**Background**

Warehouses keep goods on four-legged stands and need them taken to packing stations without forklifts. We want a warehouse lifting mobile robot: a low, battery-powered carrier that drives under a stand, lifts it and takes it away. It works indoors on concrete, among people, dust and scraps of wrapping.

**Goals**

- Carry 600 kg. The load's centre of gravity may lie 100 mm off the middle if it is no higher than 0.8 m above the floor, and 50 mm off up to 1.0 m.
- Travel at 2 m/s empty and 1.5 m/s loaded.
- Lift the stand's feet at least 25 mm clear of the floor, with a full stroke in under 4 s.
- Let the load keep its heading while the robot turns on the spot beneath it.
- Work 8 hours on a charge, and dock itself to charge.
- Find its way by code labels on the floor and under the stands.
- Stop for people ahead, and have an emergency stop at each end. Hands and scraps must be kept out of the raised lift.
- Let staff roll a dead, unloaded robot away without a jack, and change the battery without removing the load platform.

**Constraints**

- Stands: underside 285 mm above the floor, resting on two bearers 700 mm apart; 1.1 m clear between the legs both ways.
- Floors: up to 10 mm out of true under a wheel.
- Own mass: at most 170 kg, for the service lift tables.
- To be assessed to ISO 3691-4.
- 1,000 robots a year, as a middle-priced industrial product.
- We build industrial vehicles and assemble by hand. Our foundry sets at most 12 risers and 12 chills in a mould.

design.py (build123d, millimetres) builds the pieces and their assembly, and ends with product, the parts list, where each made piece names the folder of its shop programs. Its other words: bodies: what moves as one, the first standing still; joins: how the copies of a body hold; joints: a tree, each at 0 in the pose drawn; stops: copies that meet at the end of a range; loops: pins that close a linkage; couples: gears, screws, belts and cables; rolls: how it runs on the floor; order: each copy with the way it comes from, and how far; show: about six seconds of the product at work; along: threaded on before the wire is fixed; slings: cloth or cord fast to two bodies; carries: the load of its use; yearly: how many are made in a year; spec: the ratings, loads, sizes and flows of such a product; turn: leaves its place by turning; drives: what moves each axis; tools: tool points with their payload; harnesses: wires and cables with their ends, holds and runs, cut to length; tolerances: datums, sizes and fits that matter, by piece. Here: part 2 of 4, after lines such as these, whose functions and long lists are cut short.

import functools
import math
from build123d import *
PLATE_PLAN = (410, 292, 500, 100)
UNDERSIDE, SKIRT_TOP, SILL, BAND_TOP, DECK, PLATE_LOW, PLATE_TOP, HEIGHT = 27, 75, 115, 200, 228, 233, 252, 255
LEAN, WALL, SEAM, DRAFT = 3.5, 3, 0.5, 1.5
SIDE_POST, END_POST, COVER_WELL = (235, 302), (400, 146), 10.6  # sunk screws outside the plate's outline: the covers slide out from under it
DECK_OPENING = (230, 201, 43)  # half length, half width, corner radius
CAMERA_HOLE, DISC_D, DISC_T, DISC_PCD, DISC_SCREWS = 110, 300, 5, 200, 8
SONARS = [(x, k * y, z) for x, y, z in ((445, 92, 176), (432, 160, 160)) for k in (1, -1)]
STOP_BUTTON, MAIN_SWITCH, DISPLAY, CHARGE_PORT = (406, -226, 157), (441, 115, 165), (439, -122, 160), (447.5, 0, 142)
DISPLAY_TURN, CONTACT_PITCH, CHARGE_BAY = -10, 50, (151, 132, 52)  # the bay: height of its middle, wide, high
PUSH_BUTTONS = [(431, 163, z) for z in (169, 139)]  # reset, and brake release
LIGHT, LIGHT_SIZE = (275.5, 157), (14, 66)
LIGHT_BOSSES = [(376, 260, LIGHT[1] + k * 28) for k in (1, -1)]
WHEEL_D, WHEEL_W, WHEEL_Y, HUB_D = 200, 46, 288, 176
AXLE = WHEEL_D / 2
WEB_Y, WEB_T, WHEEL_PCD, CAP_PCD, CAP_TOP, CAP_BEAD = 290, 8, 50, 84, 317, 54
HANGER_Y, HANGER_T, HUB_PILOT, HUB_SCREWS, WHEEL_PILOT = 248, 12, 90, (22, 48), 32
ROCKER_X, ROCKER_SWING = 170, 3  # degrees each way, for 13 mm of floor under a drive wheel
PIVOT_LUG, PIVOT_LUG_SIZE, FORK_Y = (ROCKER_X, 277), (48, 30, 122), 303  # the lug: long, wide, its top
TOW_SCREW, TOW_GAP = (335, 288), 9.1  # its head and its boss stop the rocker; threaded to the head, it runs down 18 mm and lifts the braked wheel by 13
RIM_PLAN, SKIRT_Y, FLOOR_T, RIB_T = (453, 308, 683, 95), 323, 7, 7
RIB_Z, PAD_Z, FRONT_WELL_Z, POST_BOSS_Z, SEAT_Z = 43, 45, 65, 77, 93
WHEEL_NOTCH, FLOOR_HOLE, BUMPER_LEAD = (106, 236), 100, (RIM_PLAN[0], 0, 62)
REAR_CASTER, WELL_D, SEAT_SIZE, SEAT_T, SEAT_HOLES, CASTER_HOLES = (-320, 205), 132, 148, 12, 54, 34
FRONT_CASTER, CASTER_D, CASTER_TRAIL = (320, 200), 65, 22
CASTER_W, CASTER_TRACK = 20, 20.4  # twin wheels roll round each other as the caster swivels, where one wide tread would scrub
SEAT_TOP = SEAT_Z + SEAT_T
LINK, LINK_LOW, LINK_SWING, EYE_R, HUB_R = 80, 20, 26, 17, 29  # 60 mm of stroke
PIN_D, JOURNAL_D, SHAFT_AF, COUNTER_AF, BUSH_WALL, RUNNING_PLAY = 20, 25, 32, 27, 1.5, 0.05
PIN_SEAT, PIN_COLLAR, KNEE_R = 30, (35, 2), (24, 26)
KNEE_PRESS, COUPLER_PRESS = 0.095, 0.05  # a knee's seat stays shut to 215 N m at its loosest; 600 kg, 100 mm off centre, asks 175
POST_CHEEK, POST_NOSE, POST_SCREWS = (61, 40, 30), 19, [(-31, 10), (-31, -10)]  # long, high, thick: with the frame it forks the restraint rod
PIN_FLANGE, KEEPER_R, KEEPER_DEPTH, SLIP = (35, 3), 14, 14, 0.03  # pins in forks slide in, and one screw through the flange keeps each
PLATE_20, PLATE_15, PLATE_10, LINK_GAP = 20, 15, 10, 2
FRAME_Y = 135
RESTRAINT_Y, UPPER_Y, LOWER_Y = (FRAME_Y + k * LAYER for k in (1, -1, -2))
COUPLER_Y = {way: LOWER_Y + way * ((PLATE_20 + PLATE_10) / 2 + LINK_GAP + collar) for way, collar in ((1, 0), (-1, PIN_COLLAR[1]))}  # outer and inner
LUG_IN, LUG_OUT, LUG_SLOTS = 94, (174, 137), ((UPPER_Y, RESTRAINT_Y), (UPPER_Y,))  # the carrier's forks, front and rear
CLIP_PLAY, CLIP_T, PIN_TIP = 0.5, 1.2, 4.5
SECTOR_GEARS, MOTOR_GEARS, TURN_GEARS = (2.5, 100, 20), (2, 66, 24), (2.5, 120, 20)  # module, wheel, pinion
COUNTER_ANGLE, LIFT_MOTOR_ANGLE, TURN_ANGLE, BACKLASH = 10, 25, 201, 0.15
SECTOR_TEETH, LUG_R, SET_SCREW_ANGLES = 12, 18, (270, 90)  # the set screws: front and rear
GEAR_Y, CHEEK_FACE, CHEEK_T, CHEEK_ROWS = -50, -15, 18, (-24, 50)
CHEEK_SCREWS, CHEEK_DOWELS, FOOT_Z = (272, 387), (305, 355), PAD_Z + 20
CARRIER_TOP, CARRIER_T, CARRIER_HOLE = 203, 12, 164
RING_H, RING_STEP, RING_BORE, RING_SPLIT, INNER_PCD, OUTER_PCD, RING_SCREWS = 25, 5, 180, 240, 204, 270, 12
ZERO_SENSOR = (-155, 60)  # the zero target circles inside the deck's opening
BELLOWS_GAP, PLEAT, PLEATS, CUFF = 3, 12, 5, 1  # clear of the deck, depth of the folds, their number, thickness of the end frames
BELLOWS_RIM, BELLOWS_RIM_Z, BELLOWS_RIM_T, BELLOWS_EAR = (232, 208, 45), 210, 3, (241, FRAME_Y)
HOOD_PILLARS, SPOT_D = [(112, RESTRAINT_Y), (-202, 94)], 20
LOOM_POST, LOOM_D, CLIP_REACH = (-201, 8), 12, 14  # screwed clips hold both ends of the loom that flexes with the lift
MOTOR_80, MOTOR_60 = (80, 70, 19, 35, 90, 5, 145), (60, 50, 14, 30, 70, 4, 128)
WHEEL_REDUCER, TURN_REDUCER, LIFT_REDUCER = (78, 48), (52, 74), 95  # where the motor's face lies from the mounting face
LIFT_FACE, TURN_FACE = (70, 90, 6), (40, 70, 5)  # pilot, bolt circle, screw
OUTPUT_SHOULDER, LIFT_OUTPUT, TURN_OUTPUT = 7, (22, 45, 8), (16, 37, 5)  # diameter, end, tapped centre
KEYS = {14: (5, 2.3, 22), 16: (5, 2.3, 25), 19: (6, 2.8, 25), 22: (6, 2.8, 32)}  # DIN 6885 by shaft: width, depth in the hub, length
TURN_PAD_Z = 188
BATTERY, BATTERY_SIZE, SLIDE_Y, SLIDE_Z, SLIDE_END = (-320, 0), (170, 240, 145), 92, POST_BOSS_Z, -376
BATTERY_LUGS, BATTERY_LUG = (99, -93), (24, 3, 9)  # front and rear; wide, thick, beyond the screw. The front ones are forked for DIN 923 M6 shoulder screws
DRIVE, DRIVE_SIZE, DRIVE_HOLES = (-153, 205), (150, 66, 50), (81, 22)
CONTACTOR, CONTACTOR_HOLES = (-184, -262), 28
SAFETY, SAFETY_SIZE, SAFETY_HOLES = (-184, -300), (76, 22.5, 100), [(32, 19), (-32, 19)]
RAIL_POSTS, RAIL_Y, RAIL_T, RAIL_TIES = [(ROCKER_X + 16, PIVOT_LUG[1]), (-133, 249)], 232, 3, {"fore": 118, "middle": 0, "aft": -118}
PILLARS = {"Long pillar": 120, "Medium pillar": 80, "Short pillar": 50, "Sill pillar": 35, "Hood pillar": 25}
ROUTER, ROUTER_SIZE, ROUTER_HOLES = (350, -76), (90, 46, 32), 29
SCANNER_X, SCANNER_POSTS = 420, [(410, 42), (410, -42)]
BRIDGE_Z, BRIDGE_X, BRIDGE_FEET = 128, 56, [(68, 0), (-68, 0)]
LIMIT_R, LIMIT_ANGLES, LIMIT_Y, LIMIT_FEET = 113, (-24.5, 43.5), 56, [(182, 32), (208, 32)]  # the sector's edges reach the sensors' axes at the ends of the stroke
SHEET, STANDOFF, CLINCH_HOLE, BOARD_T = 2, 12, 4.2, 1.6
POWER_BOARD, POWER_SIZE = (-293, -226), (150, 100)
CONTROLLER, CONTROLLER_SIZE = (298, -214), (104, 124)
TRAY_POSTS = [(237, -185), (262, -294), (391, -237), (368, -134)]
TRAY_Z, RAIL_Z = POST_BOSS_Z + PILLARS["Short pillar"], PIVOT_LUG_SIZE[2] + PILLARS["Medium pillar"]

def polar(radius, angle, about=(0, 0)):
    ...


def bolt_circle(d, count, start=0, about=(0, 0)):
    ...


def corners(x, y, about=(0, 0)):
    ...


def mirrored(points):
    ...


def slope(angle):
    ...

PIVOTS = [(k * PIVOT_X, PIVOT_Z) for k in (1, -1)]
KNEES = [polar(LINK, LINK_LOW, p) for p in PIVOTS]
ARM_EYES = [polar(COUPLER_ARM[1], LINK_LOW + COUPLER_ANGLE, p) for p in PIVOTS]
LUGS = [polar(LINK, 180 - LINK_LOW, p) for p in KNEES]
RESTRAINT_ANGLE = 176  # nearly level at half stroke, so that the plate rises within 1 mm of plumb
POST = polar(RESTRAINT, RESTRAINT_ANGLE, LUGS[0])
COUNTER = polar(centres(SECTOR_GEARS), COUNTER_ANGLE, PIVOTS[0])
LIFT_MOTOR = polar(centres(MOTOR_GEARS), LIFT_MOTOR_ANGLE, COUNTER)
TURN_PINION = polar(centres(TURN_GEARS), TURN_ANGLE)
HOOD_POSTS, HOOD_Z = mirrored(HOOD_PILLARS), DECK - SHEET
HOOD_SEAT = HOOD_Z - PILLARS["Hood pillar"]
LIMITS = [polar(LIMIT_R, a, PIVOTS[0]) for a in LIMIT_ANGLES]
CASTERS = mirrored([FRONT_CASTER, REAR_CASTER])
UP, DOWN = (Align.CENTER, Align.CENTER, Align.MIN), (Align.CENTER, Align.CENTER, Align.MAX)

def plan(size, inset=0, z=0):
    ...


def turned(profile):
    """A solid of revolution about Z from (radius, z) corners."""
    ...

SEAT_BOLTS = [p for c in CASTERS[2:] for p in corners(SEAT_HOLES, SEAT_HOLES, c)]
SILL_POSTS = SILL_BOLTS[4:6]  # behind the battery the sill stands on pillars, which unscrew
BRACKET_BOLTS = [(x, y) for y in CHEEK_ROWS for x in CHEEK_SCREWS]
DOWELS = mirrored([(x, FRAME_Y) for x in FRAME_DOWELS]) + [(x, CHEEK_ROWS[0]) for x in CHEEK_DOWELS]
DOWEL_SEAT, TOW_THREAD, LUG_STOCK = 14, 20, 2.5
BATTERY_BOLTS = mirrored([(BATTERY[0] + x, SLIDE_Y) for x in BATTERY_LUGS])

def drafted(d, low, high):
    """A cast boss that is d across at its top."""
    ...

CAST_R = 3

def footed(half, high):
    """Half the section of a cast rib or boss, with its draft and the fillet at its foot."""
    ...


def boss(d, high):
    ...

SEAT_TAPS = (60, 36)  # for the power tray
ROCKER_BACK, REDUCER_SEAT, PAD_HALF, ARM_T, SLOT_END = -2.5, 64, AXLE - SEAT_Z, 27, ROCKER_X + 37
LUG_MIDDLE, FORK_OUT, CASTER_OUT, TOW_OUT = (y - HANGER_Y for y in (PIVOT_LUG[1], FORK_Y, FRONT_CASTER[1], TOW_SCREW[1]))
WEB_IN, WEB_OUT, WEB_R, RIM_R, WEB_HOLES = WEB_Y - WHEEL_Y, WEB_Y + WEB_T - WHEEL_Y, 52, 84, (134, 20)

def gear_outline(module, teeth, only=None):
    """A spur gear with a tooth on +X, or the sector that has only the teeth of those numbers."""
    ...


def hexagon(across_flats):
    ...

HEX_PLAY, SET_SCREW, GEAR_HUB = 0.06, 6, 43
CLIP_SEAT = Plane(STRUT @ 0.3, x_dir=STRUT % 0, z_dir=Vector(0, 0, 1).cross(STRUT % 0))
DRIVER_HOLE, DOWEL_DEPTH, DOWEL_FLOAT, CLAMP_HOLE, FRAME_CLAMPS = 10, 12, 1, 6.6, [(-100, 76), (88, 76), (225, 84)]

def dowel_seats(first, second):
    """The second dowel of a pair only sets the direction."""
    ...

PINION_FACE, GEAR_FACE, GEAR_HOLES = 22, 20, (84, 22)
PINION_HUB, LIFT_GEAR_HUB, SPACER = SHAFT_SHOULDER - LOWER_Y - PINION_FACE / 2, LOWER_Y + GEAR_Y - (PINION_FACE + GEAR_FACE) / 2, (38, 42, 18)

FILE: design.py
def clip_at(link):
    """How far from the middle of a crank the circlip stands, behind a link so thick."""
    return PLATE_20 / 2 + LINK_GAP + link + CLIP_PLAY


def pin_journal(link, shift=0):
    """From the seat's face outward, with a DIN 471 groove."""
    journal, groove, clip = (PIN_D - RUNNING_PLAY) / 2, PIN_D / 2 - 0.5, clip_at(link) + shift
    end = clip + PIN_TIP
    return [(journal, PLATE_20 / 2 + shift), (journal, clip), (groove, clip), (groove, clip + CLIP_T + 0.1), (journal, clip + CLIP_T + 0.1), (journal, end - 1), (journal - 1, end), (0, end)]


def pressed_pin(press, link, both):
    """It is pressed in up to its collar."""
    seat, half, (collar, thick) = (PIN_SEAT + press) / 2, PLATE_20 / 2, PIN_COLLAR
    behind = [(r, -z) for r, z in reversed(pin_journal(link, thick))] if both else [(0, -half - thick)]
    return turned(behind + [(collar / 2, -half - thick), (collar / 2, -half), (seat, -half), (seat, half - 0.5), (seat - 0.5, half)] + pin_journal(link))


def make_long_pin():
    return pressed_pin(COUPLER_PRESS, PLATE_10, True)


def make_short_pin():
    return pressed_pin(KNEE_PRESS, PLATE_15, False)


def flanged_pin(length):
    r, (flange, thick) = (PIN_D - SLIP) / 2, PIN_FLANGE
    with BuildPart() as pin:
        add(turned([(0, -length), (r - 1, -length), (r, 1 - length), (r, 0), (flange / 2, 0), (flange / 2, thick), (0, thick)]))
        with Locations((KEEPER_R, 0)):
            Hole(2.25)
    return pin.part


def make_front_carrier_pin():
    return flanged_pin(LUG_OUT[0] - LUG_IN)


def make_rear_carrier_pin():
    return flanged_pin(LUG_OUT[1] - LUG_IN)


def make_post_pin():
    return flanged_pin(POST_CHEEK[2] + PLATE_20)


def make_rocker_pin():
    return flanged_pin(FORK_OUT - ROCKER_BACK)


def counter_gear(module, teeth, face, hub):
    with BuildPart() as gear:
        extrude(gear_outline(module, teeth), face / 2, both=True)
        Cylinder(GEAR_HUB / 2, face / 2 + hub, align=UP)
        extrude(hexagon(COUNTER_AF), 2 * face, both=True, mode=Mode.SUBTRACT)
        with Locations((0, 0, (face + hub) / 2)):
            Cylinder(SET_SCREW / 2, GEAR_HUB, rotation=(-90, 0, 0), align=UP, mode=Mode.SUBTRACT)
    return gear.part


def make_sector_pinion():
    return counter_gear(SECTOR_GEARS[0], SECTOR_GEARS[2], PINION_FACE, PINION_HUB)


def make_lift_gear():
    with BuildPart() as gear:
        add(counter_gear(*MOTOR_GEARS[:2], GEAR_FACE, LIFT_GEAR_HUB))
        with Locations(*bolt_circle(GEAR_HOLES[0], 8)):
            Hole(GEAR_HOLES[1] / 2)
    return gear.part


PINION_WALL = 7


def keyed_pinion(gears, shaft):
    """Measured from the reducer's mounting face, like its output shaft."""
    (d, end, _), (key, depth, _) = shaft, KEYS[shaft[0]]
    with BuildPart() as pinion:
        extrude(Pos(0, 0, end) * gear_outline(gears[0], gears[2]), GEAR_FACE, dir=(0, 0, -1))
        with Locations((0, 0, OUTPUT_SHOULDER)):
            Cylinder(d / 2 + PINION_WALL, end - OUTPUT_SHOULDER, align=UP)
        Hole(d / 2, end)
        Box(d / 2 + depth, key, end, align=(Align.MIN, Align.CENTER, Align.MIN), mode=Mode.SUBTRACT)
    return pinion.part


def make_lift_motor_pinion():
    return keyed_pinion(MOTOR_GEARS, LIFT_OUTPUT)


def make_turn_pinion():
    return keyed_pinion(TURN_GEARS, TURN_OUTPUT)


BRACKET_STOCK, BRACKET_FOOT, BRACKET_STEP, BRACKET_RIBS, BRACKET_WALL = 2, 8, 132, 36, 92  # the wall is faced on both sides above the step
BRACKET_SINK = (11, 3)  # across and deep: the reducer's screws are sunk to clear the lift gear


def bracket_casting(stock=0):
    """A wall, two ribs and a long foot take the tilt of the overhung pinion."""
    (x, z), (near, far), base = LIFT_MOTOR, CHEEK_ROWS, Plane.XY.offset(PAD_Z - BRACKET_STOCK)
    with BuildPart() as ribs:
        with BuildSketch(base):
            with Locations(*[(x + k * BRACKET_RIBS, (near + far) / 2 + 4) for k in (1, -1)]):
                Rectangle(RIB_T + 3, far - near + 8)
        extrude(amount=BRACKET_STEP - PAD_Z, taper=1)
        split(bisect_by=Plane((x, far + 8, PAD_Z + BRACKET_FOOT + 2), z_dir=(0, -2, -1)))
    with BuildPart() as casting:
        with BuildSketch(base):
            with Locations((x, (near + far) / 2)):
                RectangleRounded(CHEEK_SCREWS[1] - CHEEK_SCREWS[0] + 22, far - near + 24, 10)
        extrude(amount=BRACKET_FOOT + BRACKET_STOCK, taper=DRAFT)
        with BuildSketch(base):
            with Locations((x, CHEEK_FACE - CHEEK_T / 2)):
                RectangleRounded(BRACKET_WALL, CHEEK_T + 2 * BRACKET_STOCK + 6, 4)
        extrude(amount=z + 44 - PAD_Z, taper=1)
        with BuildSketch(base):  # joins the wall to the two bosses beside it
            with Locations((x, near)):
                Rectangle(CHEEK_SCREWS[1] - CHEEK_SCREWS[0], 16)
        extrude(amount=FOOT_Z - PAD_Z, taper=DRAFT)
        add([ribs.part, *[Pos(*p) * drafted(18 - 2 * stock * slope(DRAFT), PAD_Z, FOOT_Z + stock) for p in BRACKET_BOLTS]])
    return casting.part


def make_lift_motor_bracket():
    with BuildPart() as bracket:
        add(bracket_casting())
        split(bisect_by=Plane.XY.offset(PAD_Z))
        with Locations(*[(LIFT_MOTOR[0], y, BRACKET_STEP) for y in (CHEEK_FACE + 5, CHEEK_FACE - CHEEK_T - 5)]):
            Box(100, 10, 100, align=UP, mode=Mode.SUBTRACT)
        bolts = bolt_circle(LIFT_FACE[1], 4, 45, LIFT_MOTOR)
        for places, d, depth in (([LIFT_MOTOR], LIFT_FACE[0], CHEEK_T), (bolts, 6.6, CHEEK_T), (bolts, *BRACKET_SINK)):
            with Locations(*[Location((x, CHEEK_FACE - CHEEK_T, z), (90, 0, 0)) for x, z in places]):
                Hole(d / 2, depth)
        with Locations(*[(*p, FOOT_Z) for p in BRACKET_BOLTS]):
            Hole(4.5, FOOT_Z - PAD_Z)
        add(Pos(0, CHEEK_ROWS[0], PAD_Z) * dowel_seats(*CHEEK_DOWELS), mode=Mode.SUBTRACT)
    return bracket.part


# ======== Carrier and turning plate ========

SPIGOT, CARRIER_CLAMPS, LUG_FOOT, LUG_SLOT = 2.5, mirrored([(54, 148), (-54, 148)]), LUGS[0][1] - LUG_R, PLATE_15 + 2 * LINK_GAP


def facing_down(z):
    return Plane((0, 0, z), x_dir=(1, 0, 0), z_dir=(0, 0, -1))


def carrier_casting(stock=0):
    top, under = CARRIER_TOP, CARRIER_TOP - CARRIER_T
    with BuildPart() as casting:
        with BuildSketch(facing_down(top)) as outline:
            half = [(130, 180), (66, 180), (44, 156), (34, 126), (-34, 126), (-44, 158), (-66, 158), (-76, 144), (-130, 144), (-130, 102), (-210, 102)]
            Polygon(*half, *[(x, -y) for x, y in reversed(half)], align=None)
            fillet(outline.vertices(), 8)
        extrude(amount=top - under, taper=DRAFT)
        add(drafted(RING_SPLIT, top, top + SPIGOT + stock))
        add(turned([(0, under), *[(CARRIER_HOLE / 2 + 0.5 * abs(k), top + k * CARRIER_T) for k in (-1, 0, 1)], (0, top + CARRIER_T)]), mode=Mode.SUBTRACT)
        with BuildSketch(facing_down(under)):
            with Locations((TURN_PINION[0], -TURN_PINION[1])):
                RectangleRounded(64, 64, 6)
        extrude(amount=under - TURN_PAD_Z + stock, taper=DRAFT)
        for (x, z), out in zip(LUGS, LUG_OUT):
            with BuildPart() as lugs:
                with BuildSketch(Plane.XZ):
                    with BuildLine():
                        nose = ThreePointArc(*[polar(LUG_R + 2, a, (x, z)) for a in (-15, -90, -165)])
                        Polyline(nose @ 1, (x - 23, under), (x + 23, under), nose @ 0)
                    make_face()
                extrude(amount=out + 4, both=True)
                with BuildSketch(facing_down(under)):
                    with Locations(*mirrored([(x, (LUG_IN + out) / 2 + 1)])):
                        Rectangle(80, out - LUG_IN + 4)
                extrude(amount=60, taper=DRAFT, mode=Mode.INTERSECT)
    return casting.part


def make_lift_carrier():
    with BuildPart() as carrier:
        add(carrier_casting())
        split(bisect_by=Plane.XY.offset(LUG_FOOT))
        with BuildSketch(Plane.XY.offset(CARRIER_TOP)):
            Circle(300)
            Circle(RING_BORE / 2 - RUNNING_PLAY, mode=Mode.SUBTRACT)
        extrude(amount=SPIGOT, mode=Mode.SUBTRACT)
        for places, d in ((bolt_circle(INNER_PCD, RING_SCREWS, 15), 8), ([TURN_PINION], TURN_FACE[0]), (bolt_circle(TURN_FACE[1], 4, 45, TURN_PINION), 5.5), ([ZERO_SENSOR], 12),
                          (HOOD_POSTS + [LOOM_POST], 5), (CARRIER_CLAMPS, CLAMP_HOLE)):
            with Locations(*[(*p, CARRIER_TOP) for p in places]):
                Hole(d / 2, CARRIER_TOP - TURN_PAD_Z)
        with Locations(*[(*p, CARRIER_TOP) for p in HOOD_POSTS]):
            Hole(SPOT_D / 2, CARRIER_TOP - HOOD_SEAT)
        for (x, z), out, slots in zip(LUGS, LUG_OUT, LUG_SLOTS):
            with Locations(*[(*p, CARRIER_TOP - CARRIER_T) for p in mirrored([(x, y) for y in (*slots, out + LUG_SLOT / 2)])]):
                Box(50, LUG_SLOT, 50, align=DOWN, mode=Mode.SUBTRACT)
            with Locations(Location((x, 0, z), (90, 0, 0))):
                Hole(PIN_D / 2, out)
            with Locations(*[Location((x, k * out, z + KEEPER_R), (90, 0, 0)) for k in (1, -1)]):
                Hole(2, KEEPER_DEPTH)
    return carrier.part


def deck_opening(inset, z=0):
    length, width, corner = (v - inset for v in DECK_OPENING)
    with BuildSketch(Plane.XY.offset(z)) as outline:
        RectangleRounded(2 * length, 2 * width, corner)
    return outline.sketch


def make_lift_hood():
    """Covers the linkage and the turning pinion, and lies flush with the deck when the lift is down."""
    with BuildPart() as hood:
        extrude(deck_opening(BELLOWS_GAP), SHEET)
        for places, d in (([(0, 0)], TURN_GEARS[0] * (TURN_GEARS[1] + 4)), ([TURN_PINION], 24), ([ZERO_SENSOR], 15), (HOOD_POSTS, 5.5)):
            with Locations(*places):
                Hole(d / 2)
    return hood.part


def make_bellows_rim():
    with BuildPart() as rim:
        with BuildSketch():
            RectangleRounded(2 * BELLOWS_RIM[0], 2 * BELLOWS_RIM[1], BELLOWS_RIM[2])
            with Locations(*mirrored([(0, BELLOWS_EAR[1])])):
                SlotCenterToCenter(2 * BELLOWS_EAR[0], PLATE_20)
            add(deck_opening(BELLOWS_GAP + PLEAT), mode=Mode.SUBTRACT)
        extrude(amount=BELLOWS_RIM_T)
        with Locations(*corners(*BELLOWS_EAR)):
            Hole(3)
    return rim.part


def make_bellows():
    """Bought, of coated cloth; it lies folded, and opens to 100 mm."""
    high, crease = HOOD_Z - BELLOWS_RIM_Z - BELLOWS_RIM_T, 3
    folds = [(BELLOWS_GAP + (PLEAT - crease) * (1 - n % 2), CUFF + (high - 2 * CUFF) * n / (2 * PLEATS)) for n in range(2 * PLEATS + 1)]
    with BuildPart() as bellows:
        loft([deck_opening(inset, z) for inset, z in folds], ruled=True)
        loft([deck_opening(inset + crease, z) for inset, z in folds], ruled=True, mode=Mode.SUBTRACT)
        for z in (0, high - CUFF):
            extrude(deck_opening(BELLOWS_GAP, z) - deck_opening(BELLOWS_GAP + PLEAT, z), CUFF)
    return bellows.part


WINDOW_D, WINDOW_T = 178, 3


def make_camera_window():
    with BuildPart() as window:
        Cylinder(WINDOW_D / 2, WINDOW_T, align=UP)
    return window.part


def make_floor_window():
    with BuildPart() as window:
        Cylinder(FLOOR_HOLE / 2 + 6, WINDOW_T, align=UP)
    return window.part


PLATE_SKIN, PLATE_HUB, PLATE_BORE, PLATE_WEB, DISC_SEAT, RING_GAP = 6, (119, 155), 124, 239, HEIGHT - DISC_T, 1
PLATE_RIB = (340, 26, 6)  # long, wide at the hub and at the tip: 70 MPa with the load on two bearers near the ends


def ring_rib(radius, high, thick=9):
    with BuildPart() as part:
        for turn in (0, 180):
            revolve(Location((radius, 0), turn) * footed(thick / 2 - high * slope(DRAFT), high), Axis.Z)
    return part.part


def tapered_rib(length, wide, narrow, high):
    with BuildPart() as part:
        extrude(Rot(0, 0, math.degrees(math.atan((wide - narrow) / 2 / length))) * footed(wide / 2, high), length, dir=(-(wide - narrow) / 2, length, 0))
        split(bisect_by=Plane.YZ)
        mirror(about=Plane.YZ)
    return part.part


def plate_casting(stock=0):
    under = PLATE_TOP - PLATE_SKIN
    with BuildPart() as ribs:
        with Locations(facing_down(under)), PolarLocations(0, 24):
            add(Pos(0, PLATE_HUB[0] + 5) * tapered_rib(*PLATE_RIB, under - PLATE_LOW - 1))
        extrude(plan(PLATE_PLAN, 4, PLATE_LOW), PLATE_TOP - PLATE_LOW, mode=Mode.INTERSECT)
    with BuildPart() as casting:
        extrude(facing_down(PLATE_TOP) * plan(PLATE_PLAN), PLATE_TOP - PLATE_LOW, taper=DRAFT)
        extrude(plan(PLATE_PLAN, RIB_T, PLATE_LOW), under - PLATE_LOW, taper=DRAFT, mode=Mode.SUBTRACT)
        fillet(casting.edges().filter_by_position(Axis.Z, under - 0.1, under + 0.1), CAST_R)
        add(ribs.part)
        with Locations(facing_down(under)):
            add([ring_rib(PLATE_HUB[0], under - PLATE_LOW + SPIGOT + stock), ring_rib(sum(PLATE_HUB) / 2, under - PLATE_LOW + stock, PLATE_HUB[1] - PLATE_HUB[0])])
            with Locations((ZERO_SENSOR[0], -ZERO_SENSOR[1])):
                add(boss(26 - 2 * stock * slope(DRAFT), under - PLATE_LOW + stock))
            with Locations(*bolt_circle(DISC_PCD, DISC_SCREWS)):
                add(boss(12, under - PLATE_WEB))
        add(drafted(PLATE_BORE, PLATE_WEB, PLATE_TOP), mode=Mode.SUBTRACT)
    return casting.part


def make_lifting_plate():
    with BuildPart() as plate:
        add(plate_casting())
        with BuildSketch(facing_down(PLATE_LOW)):
            Circle(OUTER_PCD / 2)
            Circle(RING_SPLIT / 2 + RING_GAP - RUNNING_PLAY, mode=Mode.SUBTRACT)
        extrude(amount=SPIGOT, mode=Mode.SUBTRACT)
        with Locations((0, 0, DISC_SEAT)):
            Cylinder(DISC_D / 2 + SEAM, DISC_T, align=UP, mode=Mode.SUBTRACT)
            with Locations(*bolt_circle(OUTER_PCD, RING_SCREWS, 15)):
                CounterBoreHole(4.5, 7.5, 8.5, 20)
            with Locations(*bolt_circle(DISC_PCD, DISC_SCREWS)):
                Hole(2.5, 20)
        with Locations((*ZERO_SENSOR, PLATE_LOW)):
            Hole(3, 10)
    return plate.part


# ======== Sheet metal, boards and contacts ========

def folded(path, width):
    """A strip bent along a path in X and Z, which is its middle plane; the inner radius is one thickness."""
    with BuildPart() as strip:
        with BuildSketch(Plane.XZ):
            with BuildLine(mode=Mode.PRIVATE) as middle:
                FilletPolyline(*path, radius=1.5 * SHEET)
            trace(middle.line, line_width=SHEET)
        extrude(amount=width / 2, both=True)
    return strip.part


def hat(half, height, foot):
    side = [(half + foot, SHEET / 2), (half, SHEET / 2), (half, height - SHEET / 2)]
    return [(-x, z) for x, z in side] + side[::-1]


BRIDGE_PATH, BRIDGE_W, CAMERA_HOLES = hat(BRIDGE_X - 1, BRIDGE_Z - PAD_Z, 23), 72, corners(27, 27)
LIMIT_X = (LIMIT_FEET[0][0] + LIMIT_FEET[1][0]) / 2
LIMIT_PATH, LIMIT_W = [(-38, SHEET / 2), (SHEET / 2, SHEET / 2), (SHEET / 2, 157)], 46
LIMIT_SLOT, LIMIT_SETTING = 12.5, 6  # each sensor slides up and down to set its switching point


def make_camera_bridge():
    with BuildPart() as bridge:
        add(folded(BRIDGE_PATH, BRIDGE_W))
        with Locations(*BRIDGE_FEET):
            Hole(3.3, SHEET)
        with Locations(*[(*p, BRIDGE_Z - PAD_Z) for p in CAMERA_HOLES]):
            Hole(2.25, SHEET)
    return bridge.part


def make_limit_bracket():
    with BuildPart() as bracket:
        add(folded(LIMIT_PATH, LIMIT_W))
        with Locations(*[(y - LIMIT_Y, LIMIT_X - x) for x, y in LIMIT_FEET]):
            Hole(3, SHEET)
        with BuildSketch(Plane.YZ):
            with Locations(*[(LIMIT_X - x, z - PAD_Z) for x, z in LIMITS]):
                SlotCenterToCenter(LIMIT_SETTING, LIMIT_SLOT, 90)
        extrude(amount=SHEET, mode=Mode.SUBTRACT)
    return bracket.part


SCANNER_HOLES, SCANNER_PLATE_T = corners(20, 20, (SCANNER_X, 0)), 3


def make_scanner_plate():
    with BuildPart() as plate:
        with BuildSketch():
            with Locations((SCANNER_X, 0)):
                RectangleRounded(52, 56, 4)
            with Locations((SCANNER_POSTS[0][0], 0)):
                RectangleRounded(24, 2 * SCANNER_POSTS[0][1] + 20, 6)
        extrude(amount=SCANNER_PLATE_T)
        for places, d in ((SCANNER_POSTS, 5.5), (SCANNER_HOLES, 3.4)):
            with Locations(*places):
                Hole(d / 2)
    return plate.part


def board_holes(size, about=(0, 0)):
    return corners(size[0] / 2 - 5, size[1] / 2 - 5, about)


POWER_TRAY_SCREWS = corners(*SEAT_TAPS, CASTERS[3])


def tray(support, board, size, holes):
    with BuildPart() as plate:
        with BuildSketch():
            add(support)
            with Locations(board):
                RectangleRounded(size[0] + 4, size[1] + 4, 5)
        extrude(amount=SHEET)
        for places, d in (*holes, (board_holes(size, board), CLINCH_HOLE)):
            with Locations(*places):
                Hole(d / 2)
    return plate.part


def make_controller_tray():
    """Stands on four pillars above the right rocker, and shields the board from its caster."""
    with BuildSketch() as ears:
        for post, angle in zip(TRAY_POSTS, (0, 90, 180, 230)):
            SlotCenterPoint(polar(28, angle, post), post, 18)
    return tray(ears.sketch, CONTROLLER, CONTROLLER_SIZE, [(TRAY_POSTS, 5.5)])


def make_power_tray():
    """Lies on a caster seat, clear of the heads of its four screws."""
    with BuildSketch() as seat:
        with Locations(CASTERS[3]):
            RectangleRounded(SEAT_SIZE, SEAT_SIZE, SEAT_SIZE / 2 - SEAT_HOLES)
    return tray(seat.sketch, POWER_BOARD, POWER_SIZE, [(corners(SEAT_HOLES, SEAT_HOLES, CASTERS[3]), 16), (POWER_TRAY_SCREWS, 5.5)])


def bare_board(size, holes, pegs=(), peg_d=0):
    with BuildPart() as board:
        with BuildSketch():
            RectangleRounded(*size, 2)
        extrude(amount=BOARD_T)
        for place, d in [(p, 3.2) for p in holes] + [(p, peg_d) for p in pegs]:
            with Locations(place):
                Hole(d / 2)
    return board.part


LIGHT_BOARD, LIGHT_BOARD_HOLES = (28, 68), [(-9, 28), (-9, -28)]
NETWORK_JACK, FUSE_PEGS = (14, 47), [(37, 35.5), (30, 0), (-19, 19)]
JACK_PEGS = [(NETWORK_JACK[0] + k * 5.7, NETWORK_JACK[1] + 3.7) for k in (1, -1)]


def make_controller_board():
    return bare_board(CONTROLLER_SIZE, board_holes(CONTROLLER_SIZE), JACK_PEGS, 3.2)


def make_power_board():
    return bare_board(POWER_SIZE, board_holes(POWER_SIZE), FUSE_PEGS, 2.4)


def make_light_board():
    return bare_board(LIGHT_BOARD, LIGHT_BOARD_HOLES)


CONTACT = (24, 4, 18)  # across, proud, length of the M6 stud


def make_charge_contact():
    d, head, stud = CONTACT
    with BuildPart() as contact:
        Cylinder(d / 2, head, align=UP)
        Cylinder(3, stud, align=DOWN)
        chamfer([group[0] for group in (contact.edges().group_by(Axis.Z)[k] for k in (0, -1))], 0.8)
    return contact.part


# ======== Bought units: only their outsides and mounting faces ========

def keyed_shaft(d, low, high):
    key, depth, length = KEYS[d]
    with BuildPart() as shaft:
        with Locations((0, 0, low)):
            Cylinder(d / 2 - 0.01, high - low, align=UP)
        chamfer(shaft.edges().sort_by(Axis.Z)[-1], 0.5)
        with BuildSketch(Plane.YZ):
            with Locations((0, high - 2 - length / 2)):
                SlotOverall(length, key - 0.02, 90)
        extrude(amount=d / 2 + depth - 0.3)
    return shaft.part


def lead_blocks(motor):
    """Where the power lead and the encoder lead leave a motor: (x, y, z) of each block's middle."""
    return (-13, motor[0] / 2 + 7, 50 - motor[6]), (13, motor[0] / 2 + 7, 14 - motor[6])

def servo_motor(motor):
    flange, pilot, shaft, _, circle, screw, length = motor
    with BuildPart() as case:
        with BuildSketch():
            RectangleRounded(flange, flange, 5)
        extrude(amount=-8)
        for start, end, inset in ((8, length - 62, 0), (length - 62, length - 61, 1), (length - 61, length - 27, 0), (length - 27, length, 1.5)):  # stator, brake, encoder
            with BuildSketch(Plane.XY.offset(-start)) as section:
                Rectangle(flange - 2 * inset, flange - 2 * inset)
                with Locations(*corners(flange / 2, flange / 2)):
                    RectangleRounded(0.35 * flange, 0.35 * flange, 5, mode=Mode.SUBTRACT)
            extrude(amount=start - end)
        Cylinder(pilot / 2 - 0.01, 3, align=UP)
        with Locations(*[(x, y - 2, z) for x, y, z in lead_blocks(motor)]):
            Box(13, 18, 18)
        with Locations(*bolt_circle(circle, 4, 45)):
            Hole(screw / 2 + 0.25, 8)
        add(turned(rotor_profile(motor, 0.05, 0.5)), mode=Mode.SUBTRACT)
    return case.part


def rotor_profile(motor, play=0, gap=0):
    journal, magnets, length = motor[2] / 2 + 0.5 + play, 0.27 * motor[0] + gap, motor[6]
    return [(0, 3), (journal, 3), (journal, gap - 20), (magnets, gap - 20), (magnets, 68 - length - gap), (journal, 68 - length - gap), (journal, 15 - length - play), (0, 15 - length - play)]


def servo_rotor(motor):
    with BuildPart() as rotor:
        add(turned(rotor_profile(motor)))
        add(keyed_shaft(motor[2], 3, motor[3]))
    return rotor.part


def input_profile(motor, reach, play=0):
    """A reducer's input sleeve and first pinion, measured from the motor's face."""
    sleeve, end = motor[2] / 2 + 7 + play, motor[3] + 5 + play
    return [(0, 8 - play), (sleeve, 8 - play), (sleeve, end), (8 + play, end), (8 + play, reach + play), (0, reach + play)]


def reducer_input(motor, reach):
    key, depth, _ = KEYS[motor[2]]
    with BuildPart() as sleeve:
        add(turned(input_profile(motor, reach)))
        Hole(motor[2] / 2, motor[3] + 1)
        Box(motor[2] / 2 + depth, key, motor[3], align=(Align.MIN, Align.CENTER, Align.MIN), mode=Mode.SUBTRACT)
    return sleeve.part


def motor_seat(motor, reach):
    """All that is hollow behind a reducer's motor face."""
    with BuildPart() as seat:
        add(turned(input_profile(motor, reach, 0.05)))
        Cylinder(motor[1] / 2, 4, align=UP)
        Cylinder(motor[2] / 2 + 4, 8, align=UP)
        with Locations(*bolt_circle(motor[4], 4, 45)):
            Cylinder(motor[5] / 2, 14, align=UP)
    return seat.part


def angle_face(reducer):
    return Location(Plane((reducer[0], 0, -reducer[1]), x_dir=(0, 0, 1), z_dir=(-1, 0, 0)))


WHEEL_MOTOR_FACE, TURN_MOTOR_FACE, LIFT_MOTOR_FACE = angle_face(WHEEL_REDUCER), angle_face(TURN_REDUCER), Location((0, 0, -LIFT_REDUCER))
WHEEL_REACH, TURN_REACH, LIFT_REACH = WHEEL_REDUCER[0] - 9, TURN_REDUCER[0] - 9, 50
FLANGE_Z = WEB_Y - HANGER_Y


def output_profile(nose, neck, carrier, back, play=0):
    """The planet carrier in its bearings."""
    return [(0, nose), (neck + play, nose), (neck + play, play - 12), (carrier + play, play - 12), (carrier + play, -28 - play), (8 + play, -28 - play), (8 + play, -back - play), (0, -back - play)]


WHEEL_OUTPUT, TURN_CORE, LIFT_CORE = (FLANGE_Z, 31.5, 36, WHEEL_REDUCER[1] + 8), (OUTPUT_SHOULDER, 12, 21, TURN_REDUCER[1] + 8), (OUTPUT_SHOULDER, 15, 30, LIFT_REDUCER - LIFT_REACH - 0.2)


def make_wheel_reducer():
    with BuildPart() as case:
        Cylinder(HUB_PILOT / 2 - 0.02, FLANGE_Z - 8, align=UP)
        chamfer(case.edges().sort_by(Axis.Z)[-1], 1.5)
        Cylinder(59, 8, align=DOWN)
        with BuildSketch():
            RectangleRounded(84, 84, 14)
        extrude(amount=-WHEEL_REDUCER[1] - 40)
        with BuildSketch(WHEEL_MOTOR_FACE):
            RectangleRounded(MOTOR_80[0], MOTOR_80[0], 5)
        extrude(amount=18)
        with Locations(WHEEL_MOTOR_FACE):
            Cylinder(34, 45, align=UP)
            add(motor_seat(MOTOR_80, WHEEL_REACH), mode=Mode.SUBTRACT)
        add(turned(output_profile(*WHEEL_OUTPUT, 0.05)), mode=Mode.SUBTRACT)
        with Locations(*corners(*HUB_SCREWS)):
            Hole(3.3, 8)
    return case.part


def make_wheel_reducer_output():
    with BuildPart() as flange:
        add(turned(output_profile(*WHEEL_OUTPUT)))
        with Locations((0, 0, FLANGE_Z)):
            Cylinder(WHEEL_PILOT / 2 - 0.02, 6, align=UP)
            with Locations(*bolt_circle(WHEEL_PCD, 8)):
                Cylinder(3, 14, align=DOWN, mode=Mode.SUBTRACT)
        chamfer(flange.edges().sort_by(Axis.Z)[-1], 1)
    return flange.part


def shaft_reducer(motor, face, motor_face, reach, core, length):
    pilot, circle, screw = face
    with BuildPart() as case:
        Cylinder(pilot / 2 - 0.02, 5, align=UP)
        chamfer(case.edges().sort_by(Axis.Z)[-1], 0.5)
        Cylinder(motor[0] / 2 - 1, length, align=DOWN)
        with BuildSketch(facing_down(0), motor_face):
            RectangleRounded(motor[0], motor[0], 5)
        extrude(amount=16)
        if motor_face.position.X:  # the bevel box
            with BuildSketch(Plane.XY.offset(-length)):
                RectangleRounded(motor[0], motor[0], 8)
            extrude(amount=motor[0])
            with Locations(motor_face):
                Cylinder(motor[0] / 2 - 9, 30, align=UP)
        with Locations(motor_face):
            add(motor_seat(motor, reach), mode=Mode.SUBTRACT)
        add(turned(output_profile(*core, 0.05)), mode=Mode.SUBTRACT)
        with Locations(*bolt_circle(circle, 4, 45)):
            Hole(screw / 2, 14)
    return case.part


def shaft_output(core, d, end, centre):
    with BuildPart() as shaft:
        add(turned(output_profile(*core)))
        add(keyed_shaft(d, OUTPUT_SHOULDER, end - 0.5))
        with Locations((0, 0, end - 0.5)):
            Hole(centre / 2, 2.5 * centre)
    return shaft.part


def raceway(radius, play):
    z = (RING_H + RING_STEP) / 2
    return [(radius, z - 6 - play + radius - RING_SPLIT / 2), (RING_SPLIT / 2 + 6 + play, z), (radius, z + 6 + play - radius + RING_SPLIT / 2)]


def make_slewing_inner_ring():
    with BuildPart() as ring:
        add(turned([(RING_BORE / 2, 0), (RING_SPLIT / 2, 0), *raceway(RING_SPLIT / 2, 0), (RING_SPLIT / 2, RING_H), (RING_BORE / 2, RING_H)]))
        with Locations(*[(*p, RING_H) for p in bolt_circle(INNER_PCD, RING_SCREWS, 15)]):
            CounterBoreHole(4.5, 7.5, 11)
    return ring.part


def make_slewing_gear_ring():
    bore = RING_SPLIT / 2 + RING_GAP
    with BuildPart() as ring:
        extrude(Pos(0, 0, RING_STEP) * gear_outline(*TURN_GEARS[:2]), GEAR_FACE - 1, dir=(0, 0, 1))
        with Locations((0, 0, RING_STEP)):
            Cylinder(OUTER_PCD / 2 + 10, RING_H, align=UP)
        add(turned([(0, 0), (bore, 0), *raceway(bore, 0.07), (bore, 40), (0, 40)]), mode=Mode.SUBTRACT)
        with Locations(*bolt_circle(OUTER_PCD, RING_SCREWS, 15)):
            Hole(4)
    return ring.part


CASTER_PLATE = 5


def kingpin(play=0):
    top = SEAT_Z - CASTER_PLATE
    return [(0, top), (36, top), (36, top - 4 - play), (12 + play, top - 4 - play), (12 + play, top - 10 + play), (24 + play, top - 10 + play), (24 + play, top - 14 - play), (0, top - 14 - play)]


def make_caster_top():
    with BuildPart() as top:
        with BuildSketch(facing_down(SEAT_Z)):
            RectangleRounded(2 * CASTER_HOLES + 20, 2 * CASTER_HOLES + 20, 10)
            with Locations(*corners(CASTER_HOLES, CASTER_HOLES)):
                Circle(4.5, mode=Mode.SUBTRACT)
        extrude(amount=CASTER_PLATE)
        add(turned(kingpin()))
    return top.part


def make_caster_fork():
    crown, axle = SEAT_Z - CASTER_PLATE - 4, (-CASTER_TRAIL, CASTER_D / 2)
    with BuildPart() as fork:
        with Locations((0, 0, crown)):
            Cylinder(37, 14, align=DOWN)
        with BuildSketch(Plane.XZ.offset(23), Plane.XZ.offset(-23)):
            with BuildLine():
                foot = ThreePointArc(*[polar(12, a, axle) for a in (170, 240, 310)])
                Polyline(foot @ 1, (25, crown - 12), (-26, crown - 12), foot @ 0)
            make_face()
        extrude(amount=2.5, both=True)
        with Locations(Location((axle[0], 0, axle[1]), (90, 0, 0))):
            Cylinder(6 - RUNNING_PLAY, 58)
        add(turned(kingpin(0.05)), mode=Mode.SUBTRACT)
    return fork.part


def make_caster_wheel():
    with BuildPart() as wheel:
        Cylinder(CASTER_D / 2, CASTER_W)
        fillet(wheel.edges().filter_by(GeomType.CIRCLE), 2)
        Hole(6)
    return wheel.part


# Sockets of the bought units: kind, middle of the mouth, the way out, the way along the pins.
SOCKET_SIZES = {"SB50": (36, 16.5), "XT60": (16, 8.6), "Mega-Fit 2x3": (19, 13.5), "Micro-Fit 2x2": (7.4, 7.4), "Micro-Fit 2x3": (10.4, 7.4),
                "Micro-Fit 2x5": (16.4, 7.4), "Micro-Fit 2x6": (19.4, 7.4), "Micro-Fit 2x12": (37.4, 7.4), "RJ45": (14, 13.5),
                "JST XH 4": (12.8, 6.2), "JST XA 4": (13, 7), "JST XH 2": (7.8, 6.2), "JST VH 2": (8.4, 9), "JST PH 3": (8.4, 5)}
X, Y, Z = (1, 0, 0), (0, 1, 0), (0, 0, 1)
BACK, RIGHT, BELOW = (-1, 0, 0), (0, -1, 0), (0, 0, -1)
DRIVE_SOCKETS = {name: (kind, (x, y, DRIVE_SIZE[2]), Z, row) for name, kind, x, y, row in (
    ("motor a", "Mega-Fit 2x3", 52, 14, Y), ("encoder a", "Micro-Fit 2x3", 52, -14, Y), ("motor b", "Mega-Fit 2x3", -50, -2, X), ("encoder b", "Micro-Fit 2x5", -24, 8, X),
    ("power", "XT60", -10, -20, Y), ("bus", "Micro-Fit 2x6", -34, -21, Y))}
BATTERY_SOCKETS = {name: (kind, (x, -BATTERY_SIZE[1] / 2, z), RIGHT, X) for name, kind, x, z in (("power", "SB50", -4, 116), ("bus", "Micro-Fit 2x2", -34, 98), ("charge", "XT60", -60, 86))}
ROUTER_SOCKETS = {"camera 1": ("RJ45", (-ROUTER_SIZE[0] / 2, 12, 10), BACK, Y), "camera 2": ("RJ45", (-ROUTER_SIZE[0] / 2, -5, 10), BACK, Y),
                  "controller": ("RJ45", (-22, -10, ROUTER_SIZE[2]), Z, X), "scanner": ("RJ45", (0, -10, ROUTER_SIZE[2]), Z, X), "power": ("Micro-Fit 2x2", (32, -16, ROUTER_SIZE[2]), Z, X)}
CAMERA_SOCKETS = {"data": ("RJ45", (22, 0, 22), X, Y)}
DISPLAY_SOCKETS = {"data": ("JST XH 4", (-30, 0, -12), BELOW, Y)}
SAFETY_SOCKETS = {"all": ("Micro-Fit 2x12", (-10, 0, SAFETY_SIZE[2]), Z, X)}
BACK_SOCKETS = {name: (kind, (0, 0, -depth), BELOW, X) for name, kind, depth in (
    ("Emergency stop button", "JST XA 4", 28), ("Main switch", "JST VH 2", 20), ("Push button", "JST XH 2", 18), ("Sonar", "JST PH 3", 22))}


def socket_rooms(sockets):
    with BuildPart() as rooms:
        for kind, at, out, row in sockets.values():
            with Locations(Plane(at, x_dir=row, z_dir=out)):
                Box(*SOCKET_SIZES[kind], 3, align=DOWN)
    return rooms.part


def make_battery():
    (length, width, height), (front, rear), (wide, thick, beyond) = BATTERY_SIZE, BATTERY_LUGS, BATTERY_LUG
    with BuildPart() as pack:
        Box(length, width, height, align=UP)
        fillet(pack.edges().filter_by(Axis.Y), 4)
        with BuildSketch():
            with Locations(*mirrored([((front + rear) / 2, SLIDE_Y)])):
                RectangleRounded(front - rear + 2 * beyond, wide, 3)
            with Locations(*mirrored([(rear, SLIDE_Y)])):
                Circle(3.5, mode=Mode.SUBTRACT)
            with Locations(*mirrored([(front + beyond, SLIDE_Y)])):
                SlotCenterToCenter(2 * beyond + 2, 9, mode=Mode.SUBTRACT)
                RegularPolygon(8, 4, mode=Mode.SUBTRACT)
        extrude(amount=thick)
        with Locations(*[(0, k * 45, height) for k in (1, -1)]):  # sunk handles
            Box(110, 44, 24, align=DOWN, mode=Mode.SUBTRACT)
            Box(110, 12, 6, align=DOWN)
        add(socket_rooms(BATTERY_SOCKETS), mode=Mode.SUBTRACT)
    return pack.part


def flanged_case(size, flange, holes, sockets):
    with BuildPart() as case:
        with BuildSketch():
            RectangleRounded(*flange, 3)
            with Locations(*holes):
                Circle(2.75, mode=Mode.SUBTRACT)
        extrude(amount=SHEET)
        with BuildSketch():
            RectangleRounded(*size[:2], 3)
        extrude(amount=size[2])
        with Locations(*[(0, k * size[1] / 2, z) for k in (1, -1) for z in range(8, size[2] - 12, 6)]):  # cooling ribs
            Box(size[0] - 30, 4, 3, mode=Mode.SUBTRACT)
        add(socket_rooms(sockets), mode=Mode.SUBTRACT)
    return case.part


def make_servo_drive():
    return flanged_case(DRIVE_SIZE, (2 * DRIVE_HOLES[0] + 12, DRIVE_SIZE[1]), corners(*DRIVE_HOLES), DRIVE_SOCKETS)


def make_wireless_client():
    return flanged_case(ROUTER_SIZE, (30, 2 * ROUTER_HOLES + 12), mirrored([(0, ROUTER_HOLES)]), ROUTER_SOCKETS)


def make_safety_controller():
    with BuildPart() as case:
        with BuildSketch():
            for x, y in SAFETY_HOLES:
                SlotCenterPoint((x, y / 2), (x, y), 11)
            with Locations(*SAFETY_HOLES):
                Circle(2.75, mode=Mode.SUBTRACT)
        extrude(amount=SHEET)
        Box(*SAFETY_SIZE, align=UP)
        add(socket_rooms(SAFETY_SOCKETS), mode=Mode.SUBTRACT)
    return case.part


CONTACTOR_H, CONTACTOR_STUDS = 56, [(0, 11), (0, -11)]


def make_contactor():
    with BuildPart() as contactor:
        with BuildSketch():
            SlotCenterToCenter(2 * CONTACTOR_HOLES, 13)
            with Locations(*bolt_circle(2 * CONTACTOR_HOLES, 2)):
                Circle(2.75, mode=Mode.SUBTRACT)
        extrude(amount=SHEET)
        Cylinder(20, CONTACTOR_H, align=UP)
        fillet(contactor.edges().sort_by(Axis.Z)[-1], 2)
        with Locations((0, 0, CONTACTOR_H)):
            Box(30, 2, 10, align=UP)
            with Locations(*CONTACTOR_STUDS):
                Cylinder(2.5, 8, align=UP)
    return contactor.part


def make_terminal_cover():
    """Clips onto the contactor's barrier, over both studs; the leads leave by its open side."""
    with BuildPart() as cover:
        with BuildSketch():
            RectangleRounded(30, 40, 6)
        extrude(amount=13)
        with Locations((2, 0)):
            Box(30, 36, 11, align=UP, mode=Mode.SUBTRACT)
        Box(20, 5, 11, align=UP)
        Box(30, 2, 10, align=UP, mode=Mode.SUBTRACT)
    return cover.part


def make_camera():
    with BuildPart() as camera:
        with BuildSketch():
            RectangleRounded(64, 64, 5)
            with Locations(*CAMERA_HOLES):
                Circle(2.25, mode=Mode.SUBTRACT)
        extrude(amount=3)
        with BuildSketch():
            RectangleRounded(44, 44, 5)
        extrude(amount=40)
        add(turned([(0, 40), (30, 40), (30, 49), (19, 49), (15, 44), (10, 44), (10, 52), (7, 52), (7, 51), (0, 51)]))  # ring light and lens
        add(socket_rooms(CAMERA_SOCKETS), mode=Mode.SUBTRACT)
    return camera.part


def make_laser_scanner():
    with BuildPart() as scanner:
        with BuildSketch():
            RectangleRounded(50, 50, 4)
        extrude(amount=35)
        add(turned([(0, 35), (23, 35), (21, 60), (22, 60), (22, 68), (20, 70), (0, 70)]))
        with Locations(*corners(20, 20)):
            Hole(1.5, 7)
    return scanner.part


def panel_unit(name, profile):
    with BuildPart() as unit:
        add(turned(profile))
        add(socket_rooms({name: BACK_SOCKETS[name]}), mode=Mode.SUBTRACT)
    return unit.part


def make_sonar():
    return panel_unit("Sonar", [(0, 1.5), (7, 1.5), (7, 2.5), (10.5, 2.5), (11.5, 1.5), (11.5, 0), (9, 0), (9, -22), (0, -22)])


def make_stop_button():
    return panel_unit("Emergency stop button", [(0, 19), (8, 18.5), (13, 17), (15, 14.5), (15, 10), (9, 9), (9, 4), (14, 3), (14, 0), (11, 0), (11, -28), (0, -28)])


def make_main_switch():
    return panel_unit("Main switch", [(0, 3), (9, 3), (9, 2), (12, 2), (13, 1), (13, 0), (11, 0), (11, -20), (0, -20)])


def make_push_button():
    return panel_unit("Push button", [(0, 2.5), (6.5, 2.5), (6.5, 1.5), (8.5, 1.5), (9.5, 0.5), (9.5, 0), (8, 0), (8, -18), (0, -18)])


def make_display():
    with BuildPart() as display:
        with BuildSketch():
            RectangleRounded(90, 58, 4)
        extrude(amount=3)
        Box(72, 44, 12, align=DOWN)
        add(socket_rooms(DISPLAY_SOCKETS), mode=Mode.SUBTRACT)
    return display.part


SENSOR_L = 42


def make_proximity_sensor():
    return turned([(0, 0), (5.5, 0), (6, -0.5), (6, 4 - SENSOR_L), (4, -SENSOR_L), (0, -SENSOR_L)])


def make_tie_mount():
    with BuildPart() as mount:
        Box(16, 16, 1.5, align=UP)
        Box(6, 10, 6, align=UP)
        with Locations((0, 0, 1.5)):
            Box(4, 10, 2.5, align=UP, mode=Mode.SUBTRACT)
    return mount.part


CLIP_EYE = Location((CLIP_REACH, 0, LOOM_D / 2 + 1.5), (90, 0, 0))


def make_cable_clip():
    with BuildPart() as clip:
        with Locations((CLIP_REACH / 2 - 3, 0)):
            Box(CLIP_REACH + 6, 12, SHEET, align=UP)
        with Locations(CLIP_EYE):
            Cylinder(CLIP_EYE.position.Z, 12)
            Hole(LOOM_D / 2)
        Hole(2.65)
    return clip.part


# ======== Standard parts ========

def sleeve(bore, outside, length):
    return turned([(bore / 2, 0), (outside / 2, 0), (outside / 2, length), (bore / 2, length)])


def flanged_bush(bore, length):
    r = bore / 2
    return turned([(r, BUSH_WALL), (r + 5, BUSH_WALL), (r + 5, 0), (r + BUSH_WALL, 0), (r + BUSH_WALL, 0.6 - length), (r + 1, -length), (r, -length)])


def circlip(bore, outside, gap):
    with BuildPart() as clip:
        add(sleeve(bore, outside, CLIP_T))
        Box(outside, gap, 4, align=(Align.MIN, Align.CENTER, Align.CENTER), mode=Mode.SUBTRACT)
    return clip.part


def hexagon_screw(d, length, across_flats, high):
    with BuildPart() as part:
        Cylinder(d / 2, length, align=DOWN)
        chamfer(part.edges().sort_by(Axis.Z)[0], 0.1 * d)
        extrude(hexagon(across_flats), high)
    return part.part


def make_shoulder_screw():
    """DIN 923 M6 x 3, from the face that its shoulder stands on."""
    with BuildPart() as part:
        add(turned([(0, -9), (2.4, -9), (3, -8.4), (3, 0), (4, 0), (4, 3.1), (6, 3.1), (6.5, 3.6), (6.5, 6.2), (0, 6.2)]))
        with Locations((0, 0, 6.2)):
            Box(13, 1.6, 1.6, align=DOWN, mode=Mode.SUBTRACT)
    return part.part


@functools.cache
def screw(name):
    """A screw by its catalogue name."""
    standard, size = name.split()
    d, length = (float(v) for v in size.lstrip("M").split("x"))
    if standard == "ISO4017":
        return hexagon_screw(d, length, *{8: (13, 5.3)}[d])
    if standard == "ISO4762":
        r, high = {3: 2.75, 4: 3.5, 5: 4.25, 6: 5, 8: 6.5, 10: 8}[d], d
        head = [(d / 2, 0), (r, 0), (r, 0.9 * d), (0.9 * r, d)]
    elif standard == "ISO7380":
        r, high = {3: 2.85, 4: 3.8, 5: 4.75, 6: 5.25, 8: 7}[d], 0.55 * d
        head = [(d / 2, 0), (r, 0), (r, 0.15 * high), (0.9 * r, 0.4 * high), (0.45 * r, high)]
    elif standard == "ISO10642":
        high, head = 0, [(d / 2, -0.62 * d), (1.12 * d, 0)]
    elif standard == "TAPPING":
        high, head = 2.4, [(d / 2, 0), (2.75, 0), (2.75, 1.4), (1.8, 2.4)]
    else:
        high, head = 0, [(d / 2, 0)]
    tip = [(0.1 * d, -length), (d / 2, 0.8 * d - length)] if standard == "TAPPING" else [(0.4 * d, -length), (d / 2, 0.1 * d - length)]
    with BuildPart() as part:
        add(turned([(0, -length), *tip, *head, (0, high)]))
        extrude(Pos(0, 0, high) * hexagon(0.6 * d), 0.4 * d, dir=BELOW, mode=Mode.SUBTRACT)
    return part.part


def nut(d, across_flats, high):
    with BuildPart() as part:
        extrude(hexagon(across_flats), high)
        Hole(d / 2)
    return part.part


def pillar(length):
    """A hexagon spacer with an M5 stud below and an M5 hole above."""
    with BuildPart() as part:
        extrude(hexagon(10), length)
        Cylinder(2.5, 9, align=DOWN)
        with Locations((0, 0, length)):
            Hole(2.5, 12)
    return part.part


# ======== Where the copies stand; left comes before right, front before rear ========

SIDES = (1, -1)
FLIP = Rot(180, 0, 0)


def across(point, y, angle=0):
    """A place in the side view, with the piece's Z toward the right."""
    return Location((point[0], y, point[1]), (90, 0, angle))


def facing(origin, z_dir, x_dir):
    return Location(Plane(origin, x_dir=x_dir, z_dir=z_dir))


def at_height(points, z):
    return [Pos(x, y, z) for x, y in points]


def on_each(bases, offsets):
    return [base * offset for base in bases for offset in offsets]


def meshing(gears, line, wheel_angle):
    """The angle of the pinion whose gap takes the wheel's tooth."""
    return line + 180 + 180 / gears[2] + (line - wheel_angle) * gears[1] / gears[2]


COUNTER_TURN = meshing(SECTOR_GEARS, COUNTER_ANGLE, LINK_LOW)
ENDS = [Location(), Rot(0, 0, 180)]
AXLES = [facing((0, k * HANGER_Y, AXLE), (0, k, 0), X) for k in SIDES]
WHEELS = on_each(AXLES, [Pos(0, 0, WHEEL_Y - HANGER_Y)])
LIFT_SEAT, TURN_SEAT = across(LIFT_MOTOR, CHEEK_FACE), Location((*TURN_PINION, TURN_PAD_Z), (0, 0, 90))
LIFT_SHAFT = LIFT_SEAT * Rot(0, 0, meshing(MOTOR_GEARS, LIFT_MOTOR_ANGLE, COUNTER_TURN))
TURN_SHAFT = Location(TURN_SEAT.position, (0, 0, meshing(TURN_GEARS, TURN_ANGLE, 0)))
WHEEL_MOTORS = [facing((axle * WHEEL_MOTOR_FACE).position, BACK, RIGHT) for axle in AXLES]
LIFT_SERVO, TURN_SERVO = (facing(seat.position, RIGHT, Z) for seat in (LIFT_SEAT * LIFT_MOTOR_FACE, TURN_SEAT * TURN_MOTOR_FACE))
CRANKS = [across(p, k * LOWER_Y, LINK_LOW) for p in PIVOTS for k in SIDES]
COUNTER_GEARS = [across(COUNTER, LOWER_Y, COUNTER_TURN) * FLIP, across(COUNTER, -LOWER_Y, COUNTER_TURN), across(COUNTER, GEAR_Y, COUNTER_TURN)]
CAMERAS = [Pos(0, 0, BRIDGE_Z), facing((0, 0, BRIDGE_Z - SHEET), BELOW, RIGHT)]
SENSOR_GAP = 1.5
SENSORS = [facing((x, LOWER_Y - PLATE_20 / 2 - SENSOR_GAP, z), Y, X) for x, z in LIMITS] + [Pos(*ZERO_SENSOR, PLATE_LOW - 3.3 - SENSOR_GAP)]
LIGHT_BOARDS = [facing((LIGHT_BOSSES[0][0] - BOARD_T, k * (LIGHT_BOSSES[0][1] - LIGHT_BOARD_HOLES[0][0]), LIGHT[1]), X, (0, k, 0)) for k in SIDES]
CONTACTS = [ENDS[1] * facing((CHARGE_PORT[0], k * CONTACT_PITCH / 2, CHARGE_PORT[2]), X, Y) for k in SIDES]
BOARD_POSTS = at_height(board_holes(CONTROLLER_SIZE, CONTROLLER), TRAY_Z) + at_height(board_holes(POWER_SIZE, POWER_BOARD), SEAT_TOP)


def outward(point, y, side, way=1):
    """A place on one side of the lift, with Z toward the outside, or the inside if way is -1."""
    return facing((point[0], side * y, point[1]), (0, side * way, 0), X)


def behind_wall(fittings, high):
    return on_each(fittings, [Pos(0, 0, -WALL - high)])


places = {
    "Caster seat": at_height(CASTERS[2:], SEAT_Z),
    "Caster top": at_height(CASTERS, 0),
    "Caster wheel": [top * across((-CASTER_TRAIL, CASTER_D / 2), k * CASTER_TRACK / 2) for k in SIDES for top in at_height(CASTERS, 0)],
    "Rocker bush": [outward((ROCKER_X, AXLE), PIVOT_LUG[1] + way * PIVOT_LUG_SIZE[1] / 2, k, way) for k in SIDES for way in SIDES],
    "Rocker pin": [outward((ROCKER_X, AXLE), FORK_Y, k) for k in SIDES],
    "Cable rail": [Pos(0, 0, RAIL_Z), Pos(0, 0, RAIL_Z + RAIL_T) * FLIP],
    "Hub cap": on_each(WHEELS, [Pos(0, 0, WEB_OUT)]),
    "Lift frame": [across((0, 0), k * FRAME_Y) for k in SIDES],
    "Shaft bush": [outward(p, FRAME_Y - PLATE_20 / 2, k, -1) for k in SIDES for p in PIVOTS],
    "Countershaft bush": [outward(COUNTER, FRAME_Y - PLATE_20 / 2, k, -1) for k in SIDES],
    "Cross shaft": [across(p, 0, LINK_LOW) for p in PIVOTS],
    "Upper link": [across(p, k * UPPER_Y, 180 - LINK_LOW) for p in KNEES for k in SIDES],
    "Coupler": [across(ARM_EYES[1], k * y) for k in SIDES for y in COUPLER_Y.values()],
    "Restraint rod": [across(LUGS[0], k * RESTRAINT_Y, RESTRAINT_ANGLE) for k in SIDES],
    "Link bush": [outward(p, UPPER_Y + way * PLATE_15 / 2, k, way) for knee, lug in zip(KNEES, LUGS) for k in SIDES for p, way in ((knee, -1), (lug, 1))]
    + [outward(p, RESTRAINT_Y - PLATE_15 / 2, k, -1) for k in SIDES for p in (LUGS[0], POST)],
    "Coupler bush": [outward(p, y - way * PLATE_10 / 2, k, -way) for k in SIDES for way, y in COUPLER_Y.items() for p in ARM_EYES],
    "Crank spacer": [outward(p, LOWER_Y + PLATE_20 / 2, k) for p in PIVOTS for k in SIDES],
    "Long pin": [outward(p, LOWER_Y, k) for p in ARM_EYES for k in SIDES],
    "Short pin": [outward(p, LOWER_Y, k) for p in KNEES for k in SIDES],
    "Post cheek": [outward(POST, FRAME_Y + PLATE_20 / 2, k) for k in SIDES],
    **{f"{end} carrier pin": [facing((x, k * out, z), (0, k, 0), Z) for k in SIDES] for end, (x, z), out in zip(("Front", "Rear"), LUGS, LUG_OUT)},
    "Dowel": at_height(DOWELS, PAD_Z - DOWEL_SEAT),
    "Large pinion washer": [LIFT_SHAFT * Pos(0, 0, LIFT_OUTPUT[1])],
    "Pinion washer": [TURN_SHAFT * Pos(0, 0, TURN_OUTPUT[1])],
    "Sensor nut": [facing((x, y, z), Y, X) for x, z in LIMITS for y in (LIMIT_Y + SHEET, LIMIT_Y - 6)] + [Pos(*ZERO_SENSOR, CARRIER_TOP)],
    "Camera nut": at_height(CAMERA_HOLES, BRIDGE_Z - SHEET - 8),
    "Servo drive": at_height(mirrored([DRIVE]), PAD_Z),
    "Shoulder screw": at_height(BATTERY_BOLTS[:2], SLIDE_Z),
    "Board standoff": BOARD_POSTS,
    "Long pillar": at_height(corners(*SIDE_POST), POST_BOSS_Z) + at_height(corners(*END_POST), BAND_TOP - PILLARS["Long pillar"]) + at_height(mirrored(RAIL_POSTS[1:]), RAIL_Z - PILLARS["Long pillar"]),
    "Medium pillar": at_height(mirrored(RAIL_POSTS[:1]), PIVOT_LUG_SIZE[2]) + [facing((*LOOM_POST, CARRIER_TOP - CARRIER_T), BELOW, BACK)],
    "Short pillar": at_height(TRAY_POSTS, POST_BOSS_Z),
    "Sill pillar": at_height(SILL_POSTS, POST_BOSS_Z),
    "Hood pillar": at_height(HOOD_POSTS, HOOD_SEAT),
    "Sonar": [facing(p, X, Y) for p in SONARS],
    "Emergency stop button": on_each(ENDS, [facing(STOP_BUTTON, X, Y)]),
    "Main switch": [ENDS[1] * facing(MAIN_SWITCH, X, Y)],
    "Push button": [ENDS[1] * facing(p, X, Y) for p in PUSH_BUTTONS],
    "Contact nut": behind_wall(CONTACTS, 5.2) + behind_wall(CONTACTS, 11.4),
    "Contactor nut": on_each([Pos(*CONTACTOR, PAD_Z)], at_height(CONTACTOR_STUDS, CONTACTOR_H + 1)),
}
places["Circlip"] = (on_each(places["Long pin"], [Pos(0, 0, clip_at(PLATE_10)), FLIP * Pos(0, 0, clip_at(PLATE_10) + PIN_COLLAR[1])])
                     + on_each(places["Short pin"], [Pos(0, 0, clip_at(PLATE_15))]))
places["Post pin"] = on_each(places["Post cheek"], [Location((0, 0, POST_CHEEK[2]), 180)])
places["Cable clip"] = [places["Medium pillar"][2] * Pos(0, 0, PILLARS["Medium pillar"]), places["Lift frame"][1] * Location(CLIP_SEAT)]
places["Sonar nut"] = behind_wall(places["Sonar"], 4)
places["Button nut"] = behind_wall(places["Push button"], 3)
places["Panel nut"] = behind_wall(places["Emergency stop button"] + places["Main switch"], 4)

# Screws: catalogue name and places. Each one in tapped metal is locked, by a nylon patch or medium thread lock, whether its name says so or not
SCREWS = {
    "Caster screw with thread lock": ("ISO7380 M8x16", on_each(at_height(CASTERS, SEAT_Z), [p * FLIP for p in at_height(corners(CASTER_HOLES, CASTER_HOLES), -CASTER_PLATE)])),
    "Seat screw": ("ISO7380 M8x25", at_height(SEAT_BOLTS, SEAT_TOP)),
    "Tray screw with thread lock": ("ISO7380 M5x12", at_height(TRAY_POSTS, TRAY_Z + SHEET) + at_height(POWER_TRAY_SCREWS, SEAT_TOP + SHEET)),
    "Rail screw": ("ISO7380 M5x12", at_height(mirrored(RAIL_POSTS), RAIL_Z + RAIL_T)),
    "Clip screw with thread lock": ("ISO7380 M5x12", on_each(places["Cable clip"], [Pos(0, 0, SHEET)])),
    "Tow screw with nylon patch": ("ISO4017 M8x55", at_height(mirrored([TOW_SCREW]), AXLE + PAD_HALF + TOW_GAP)),
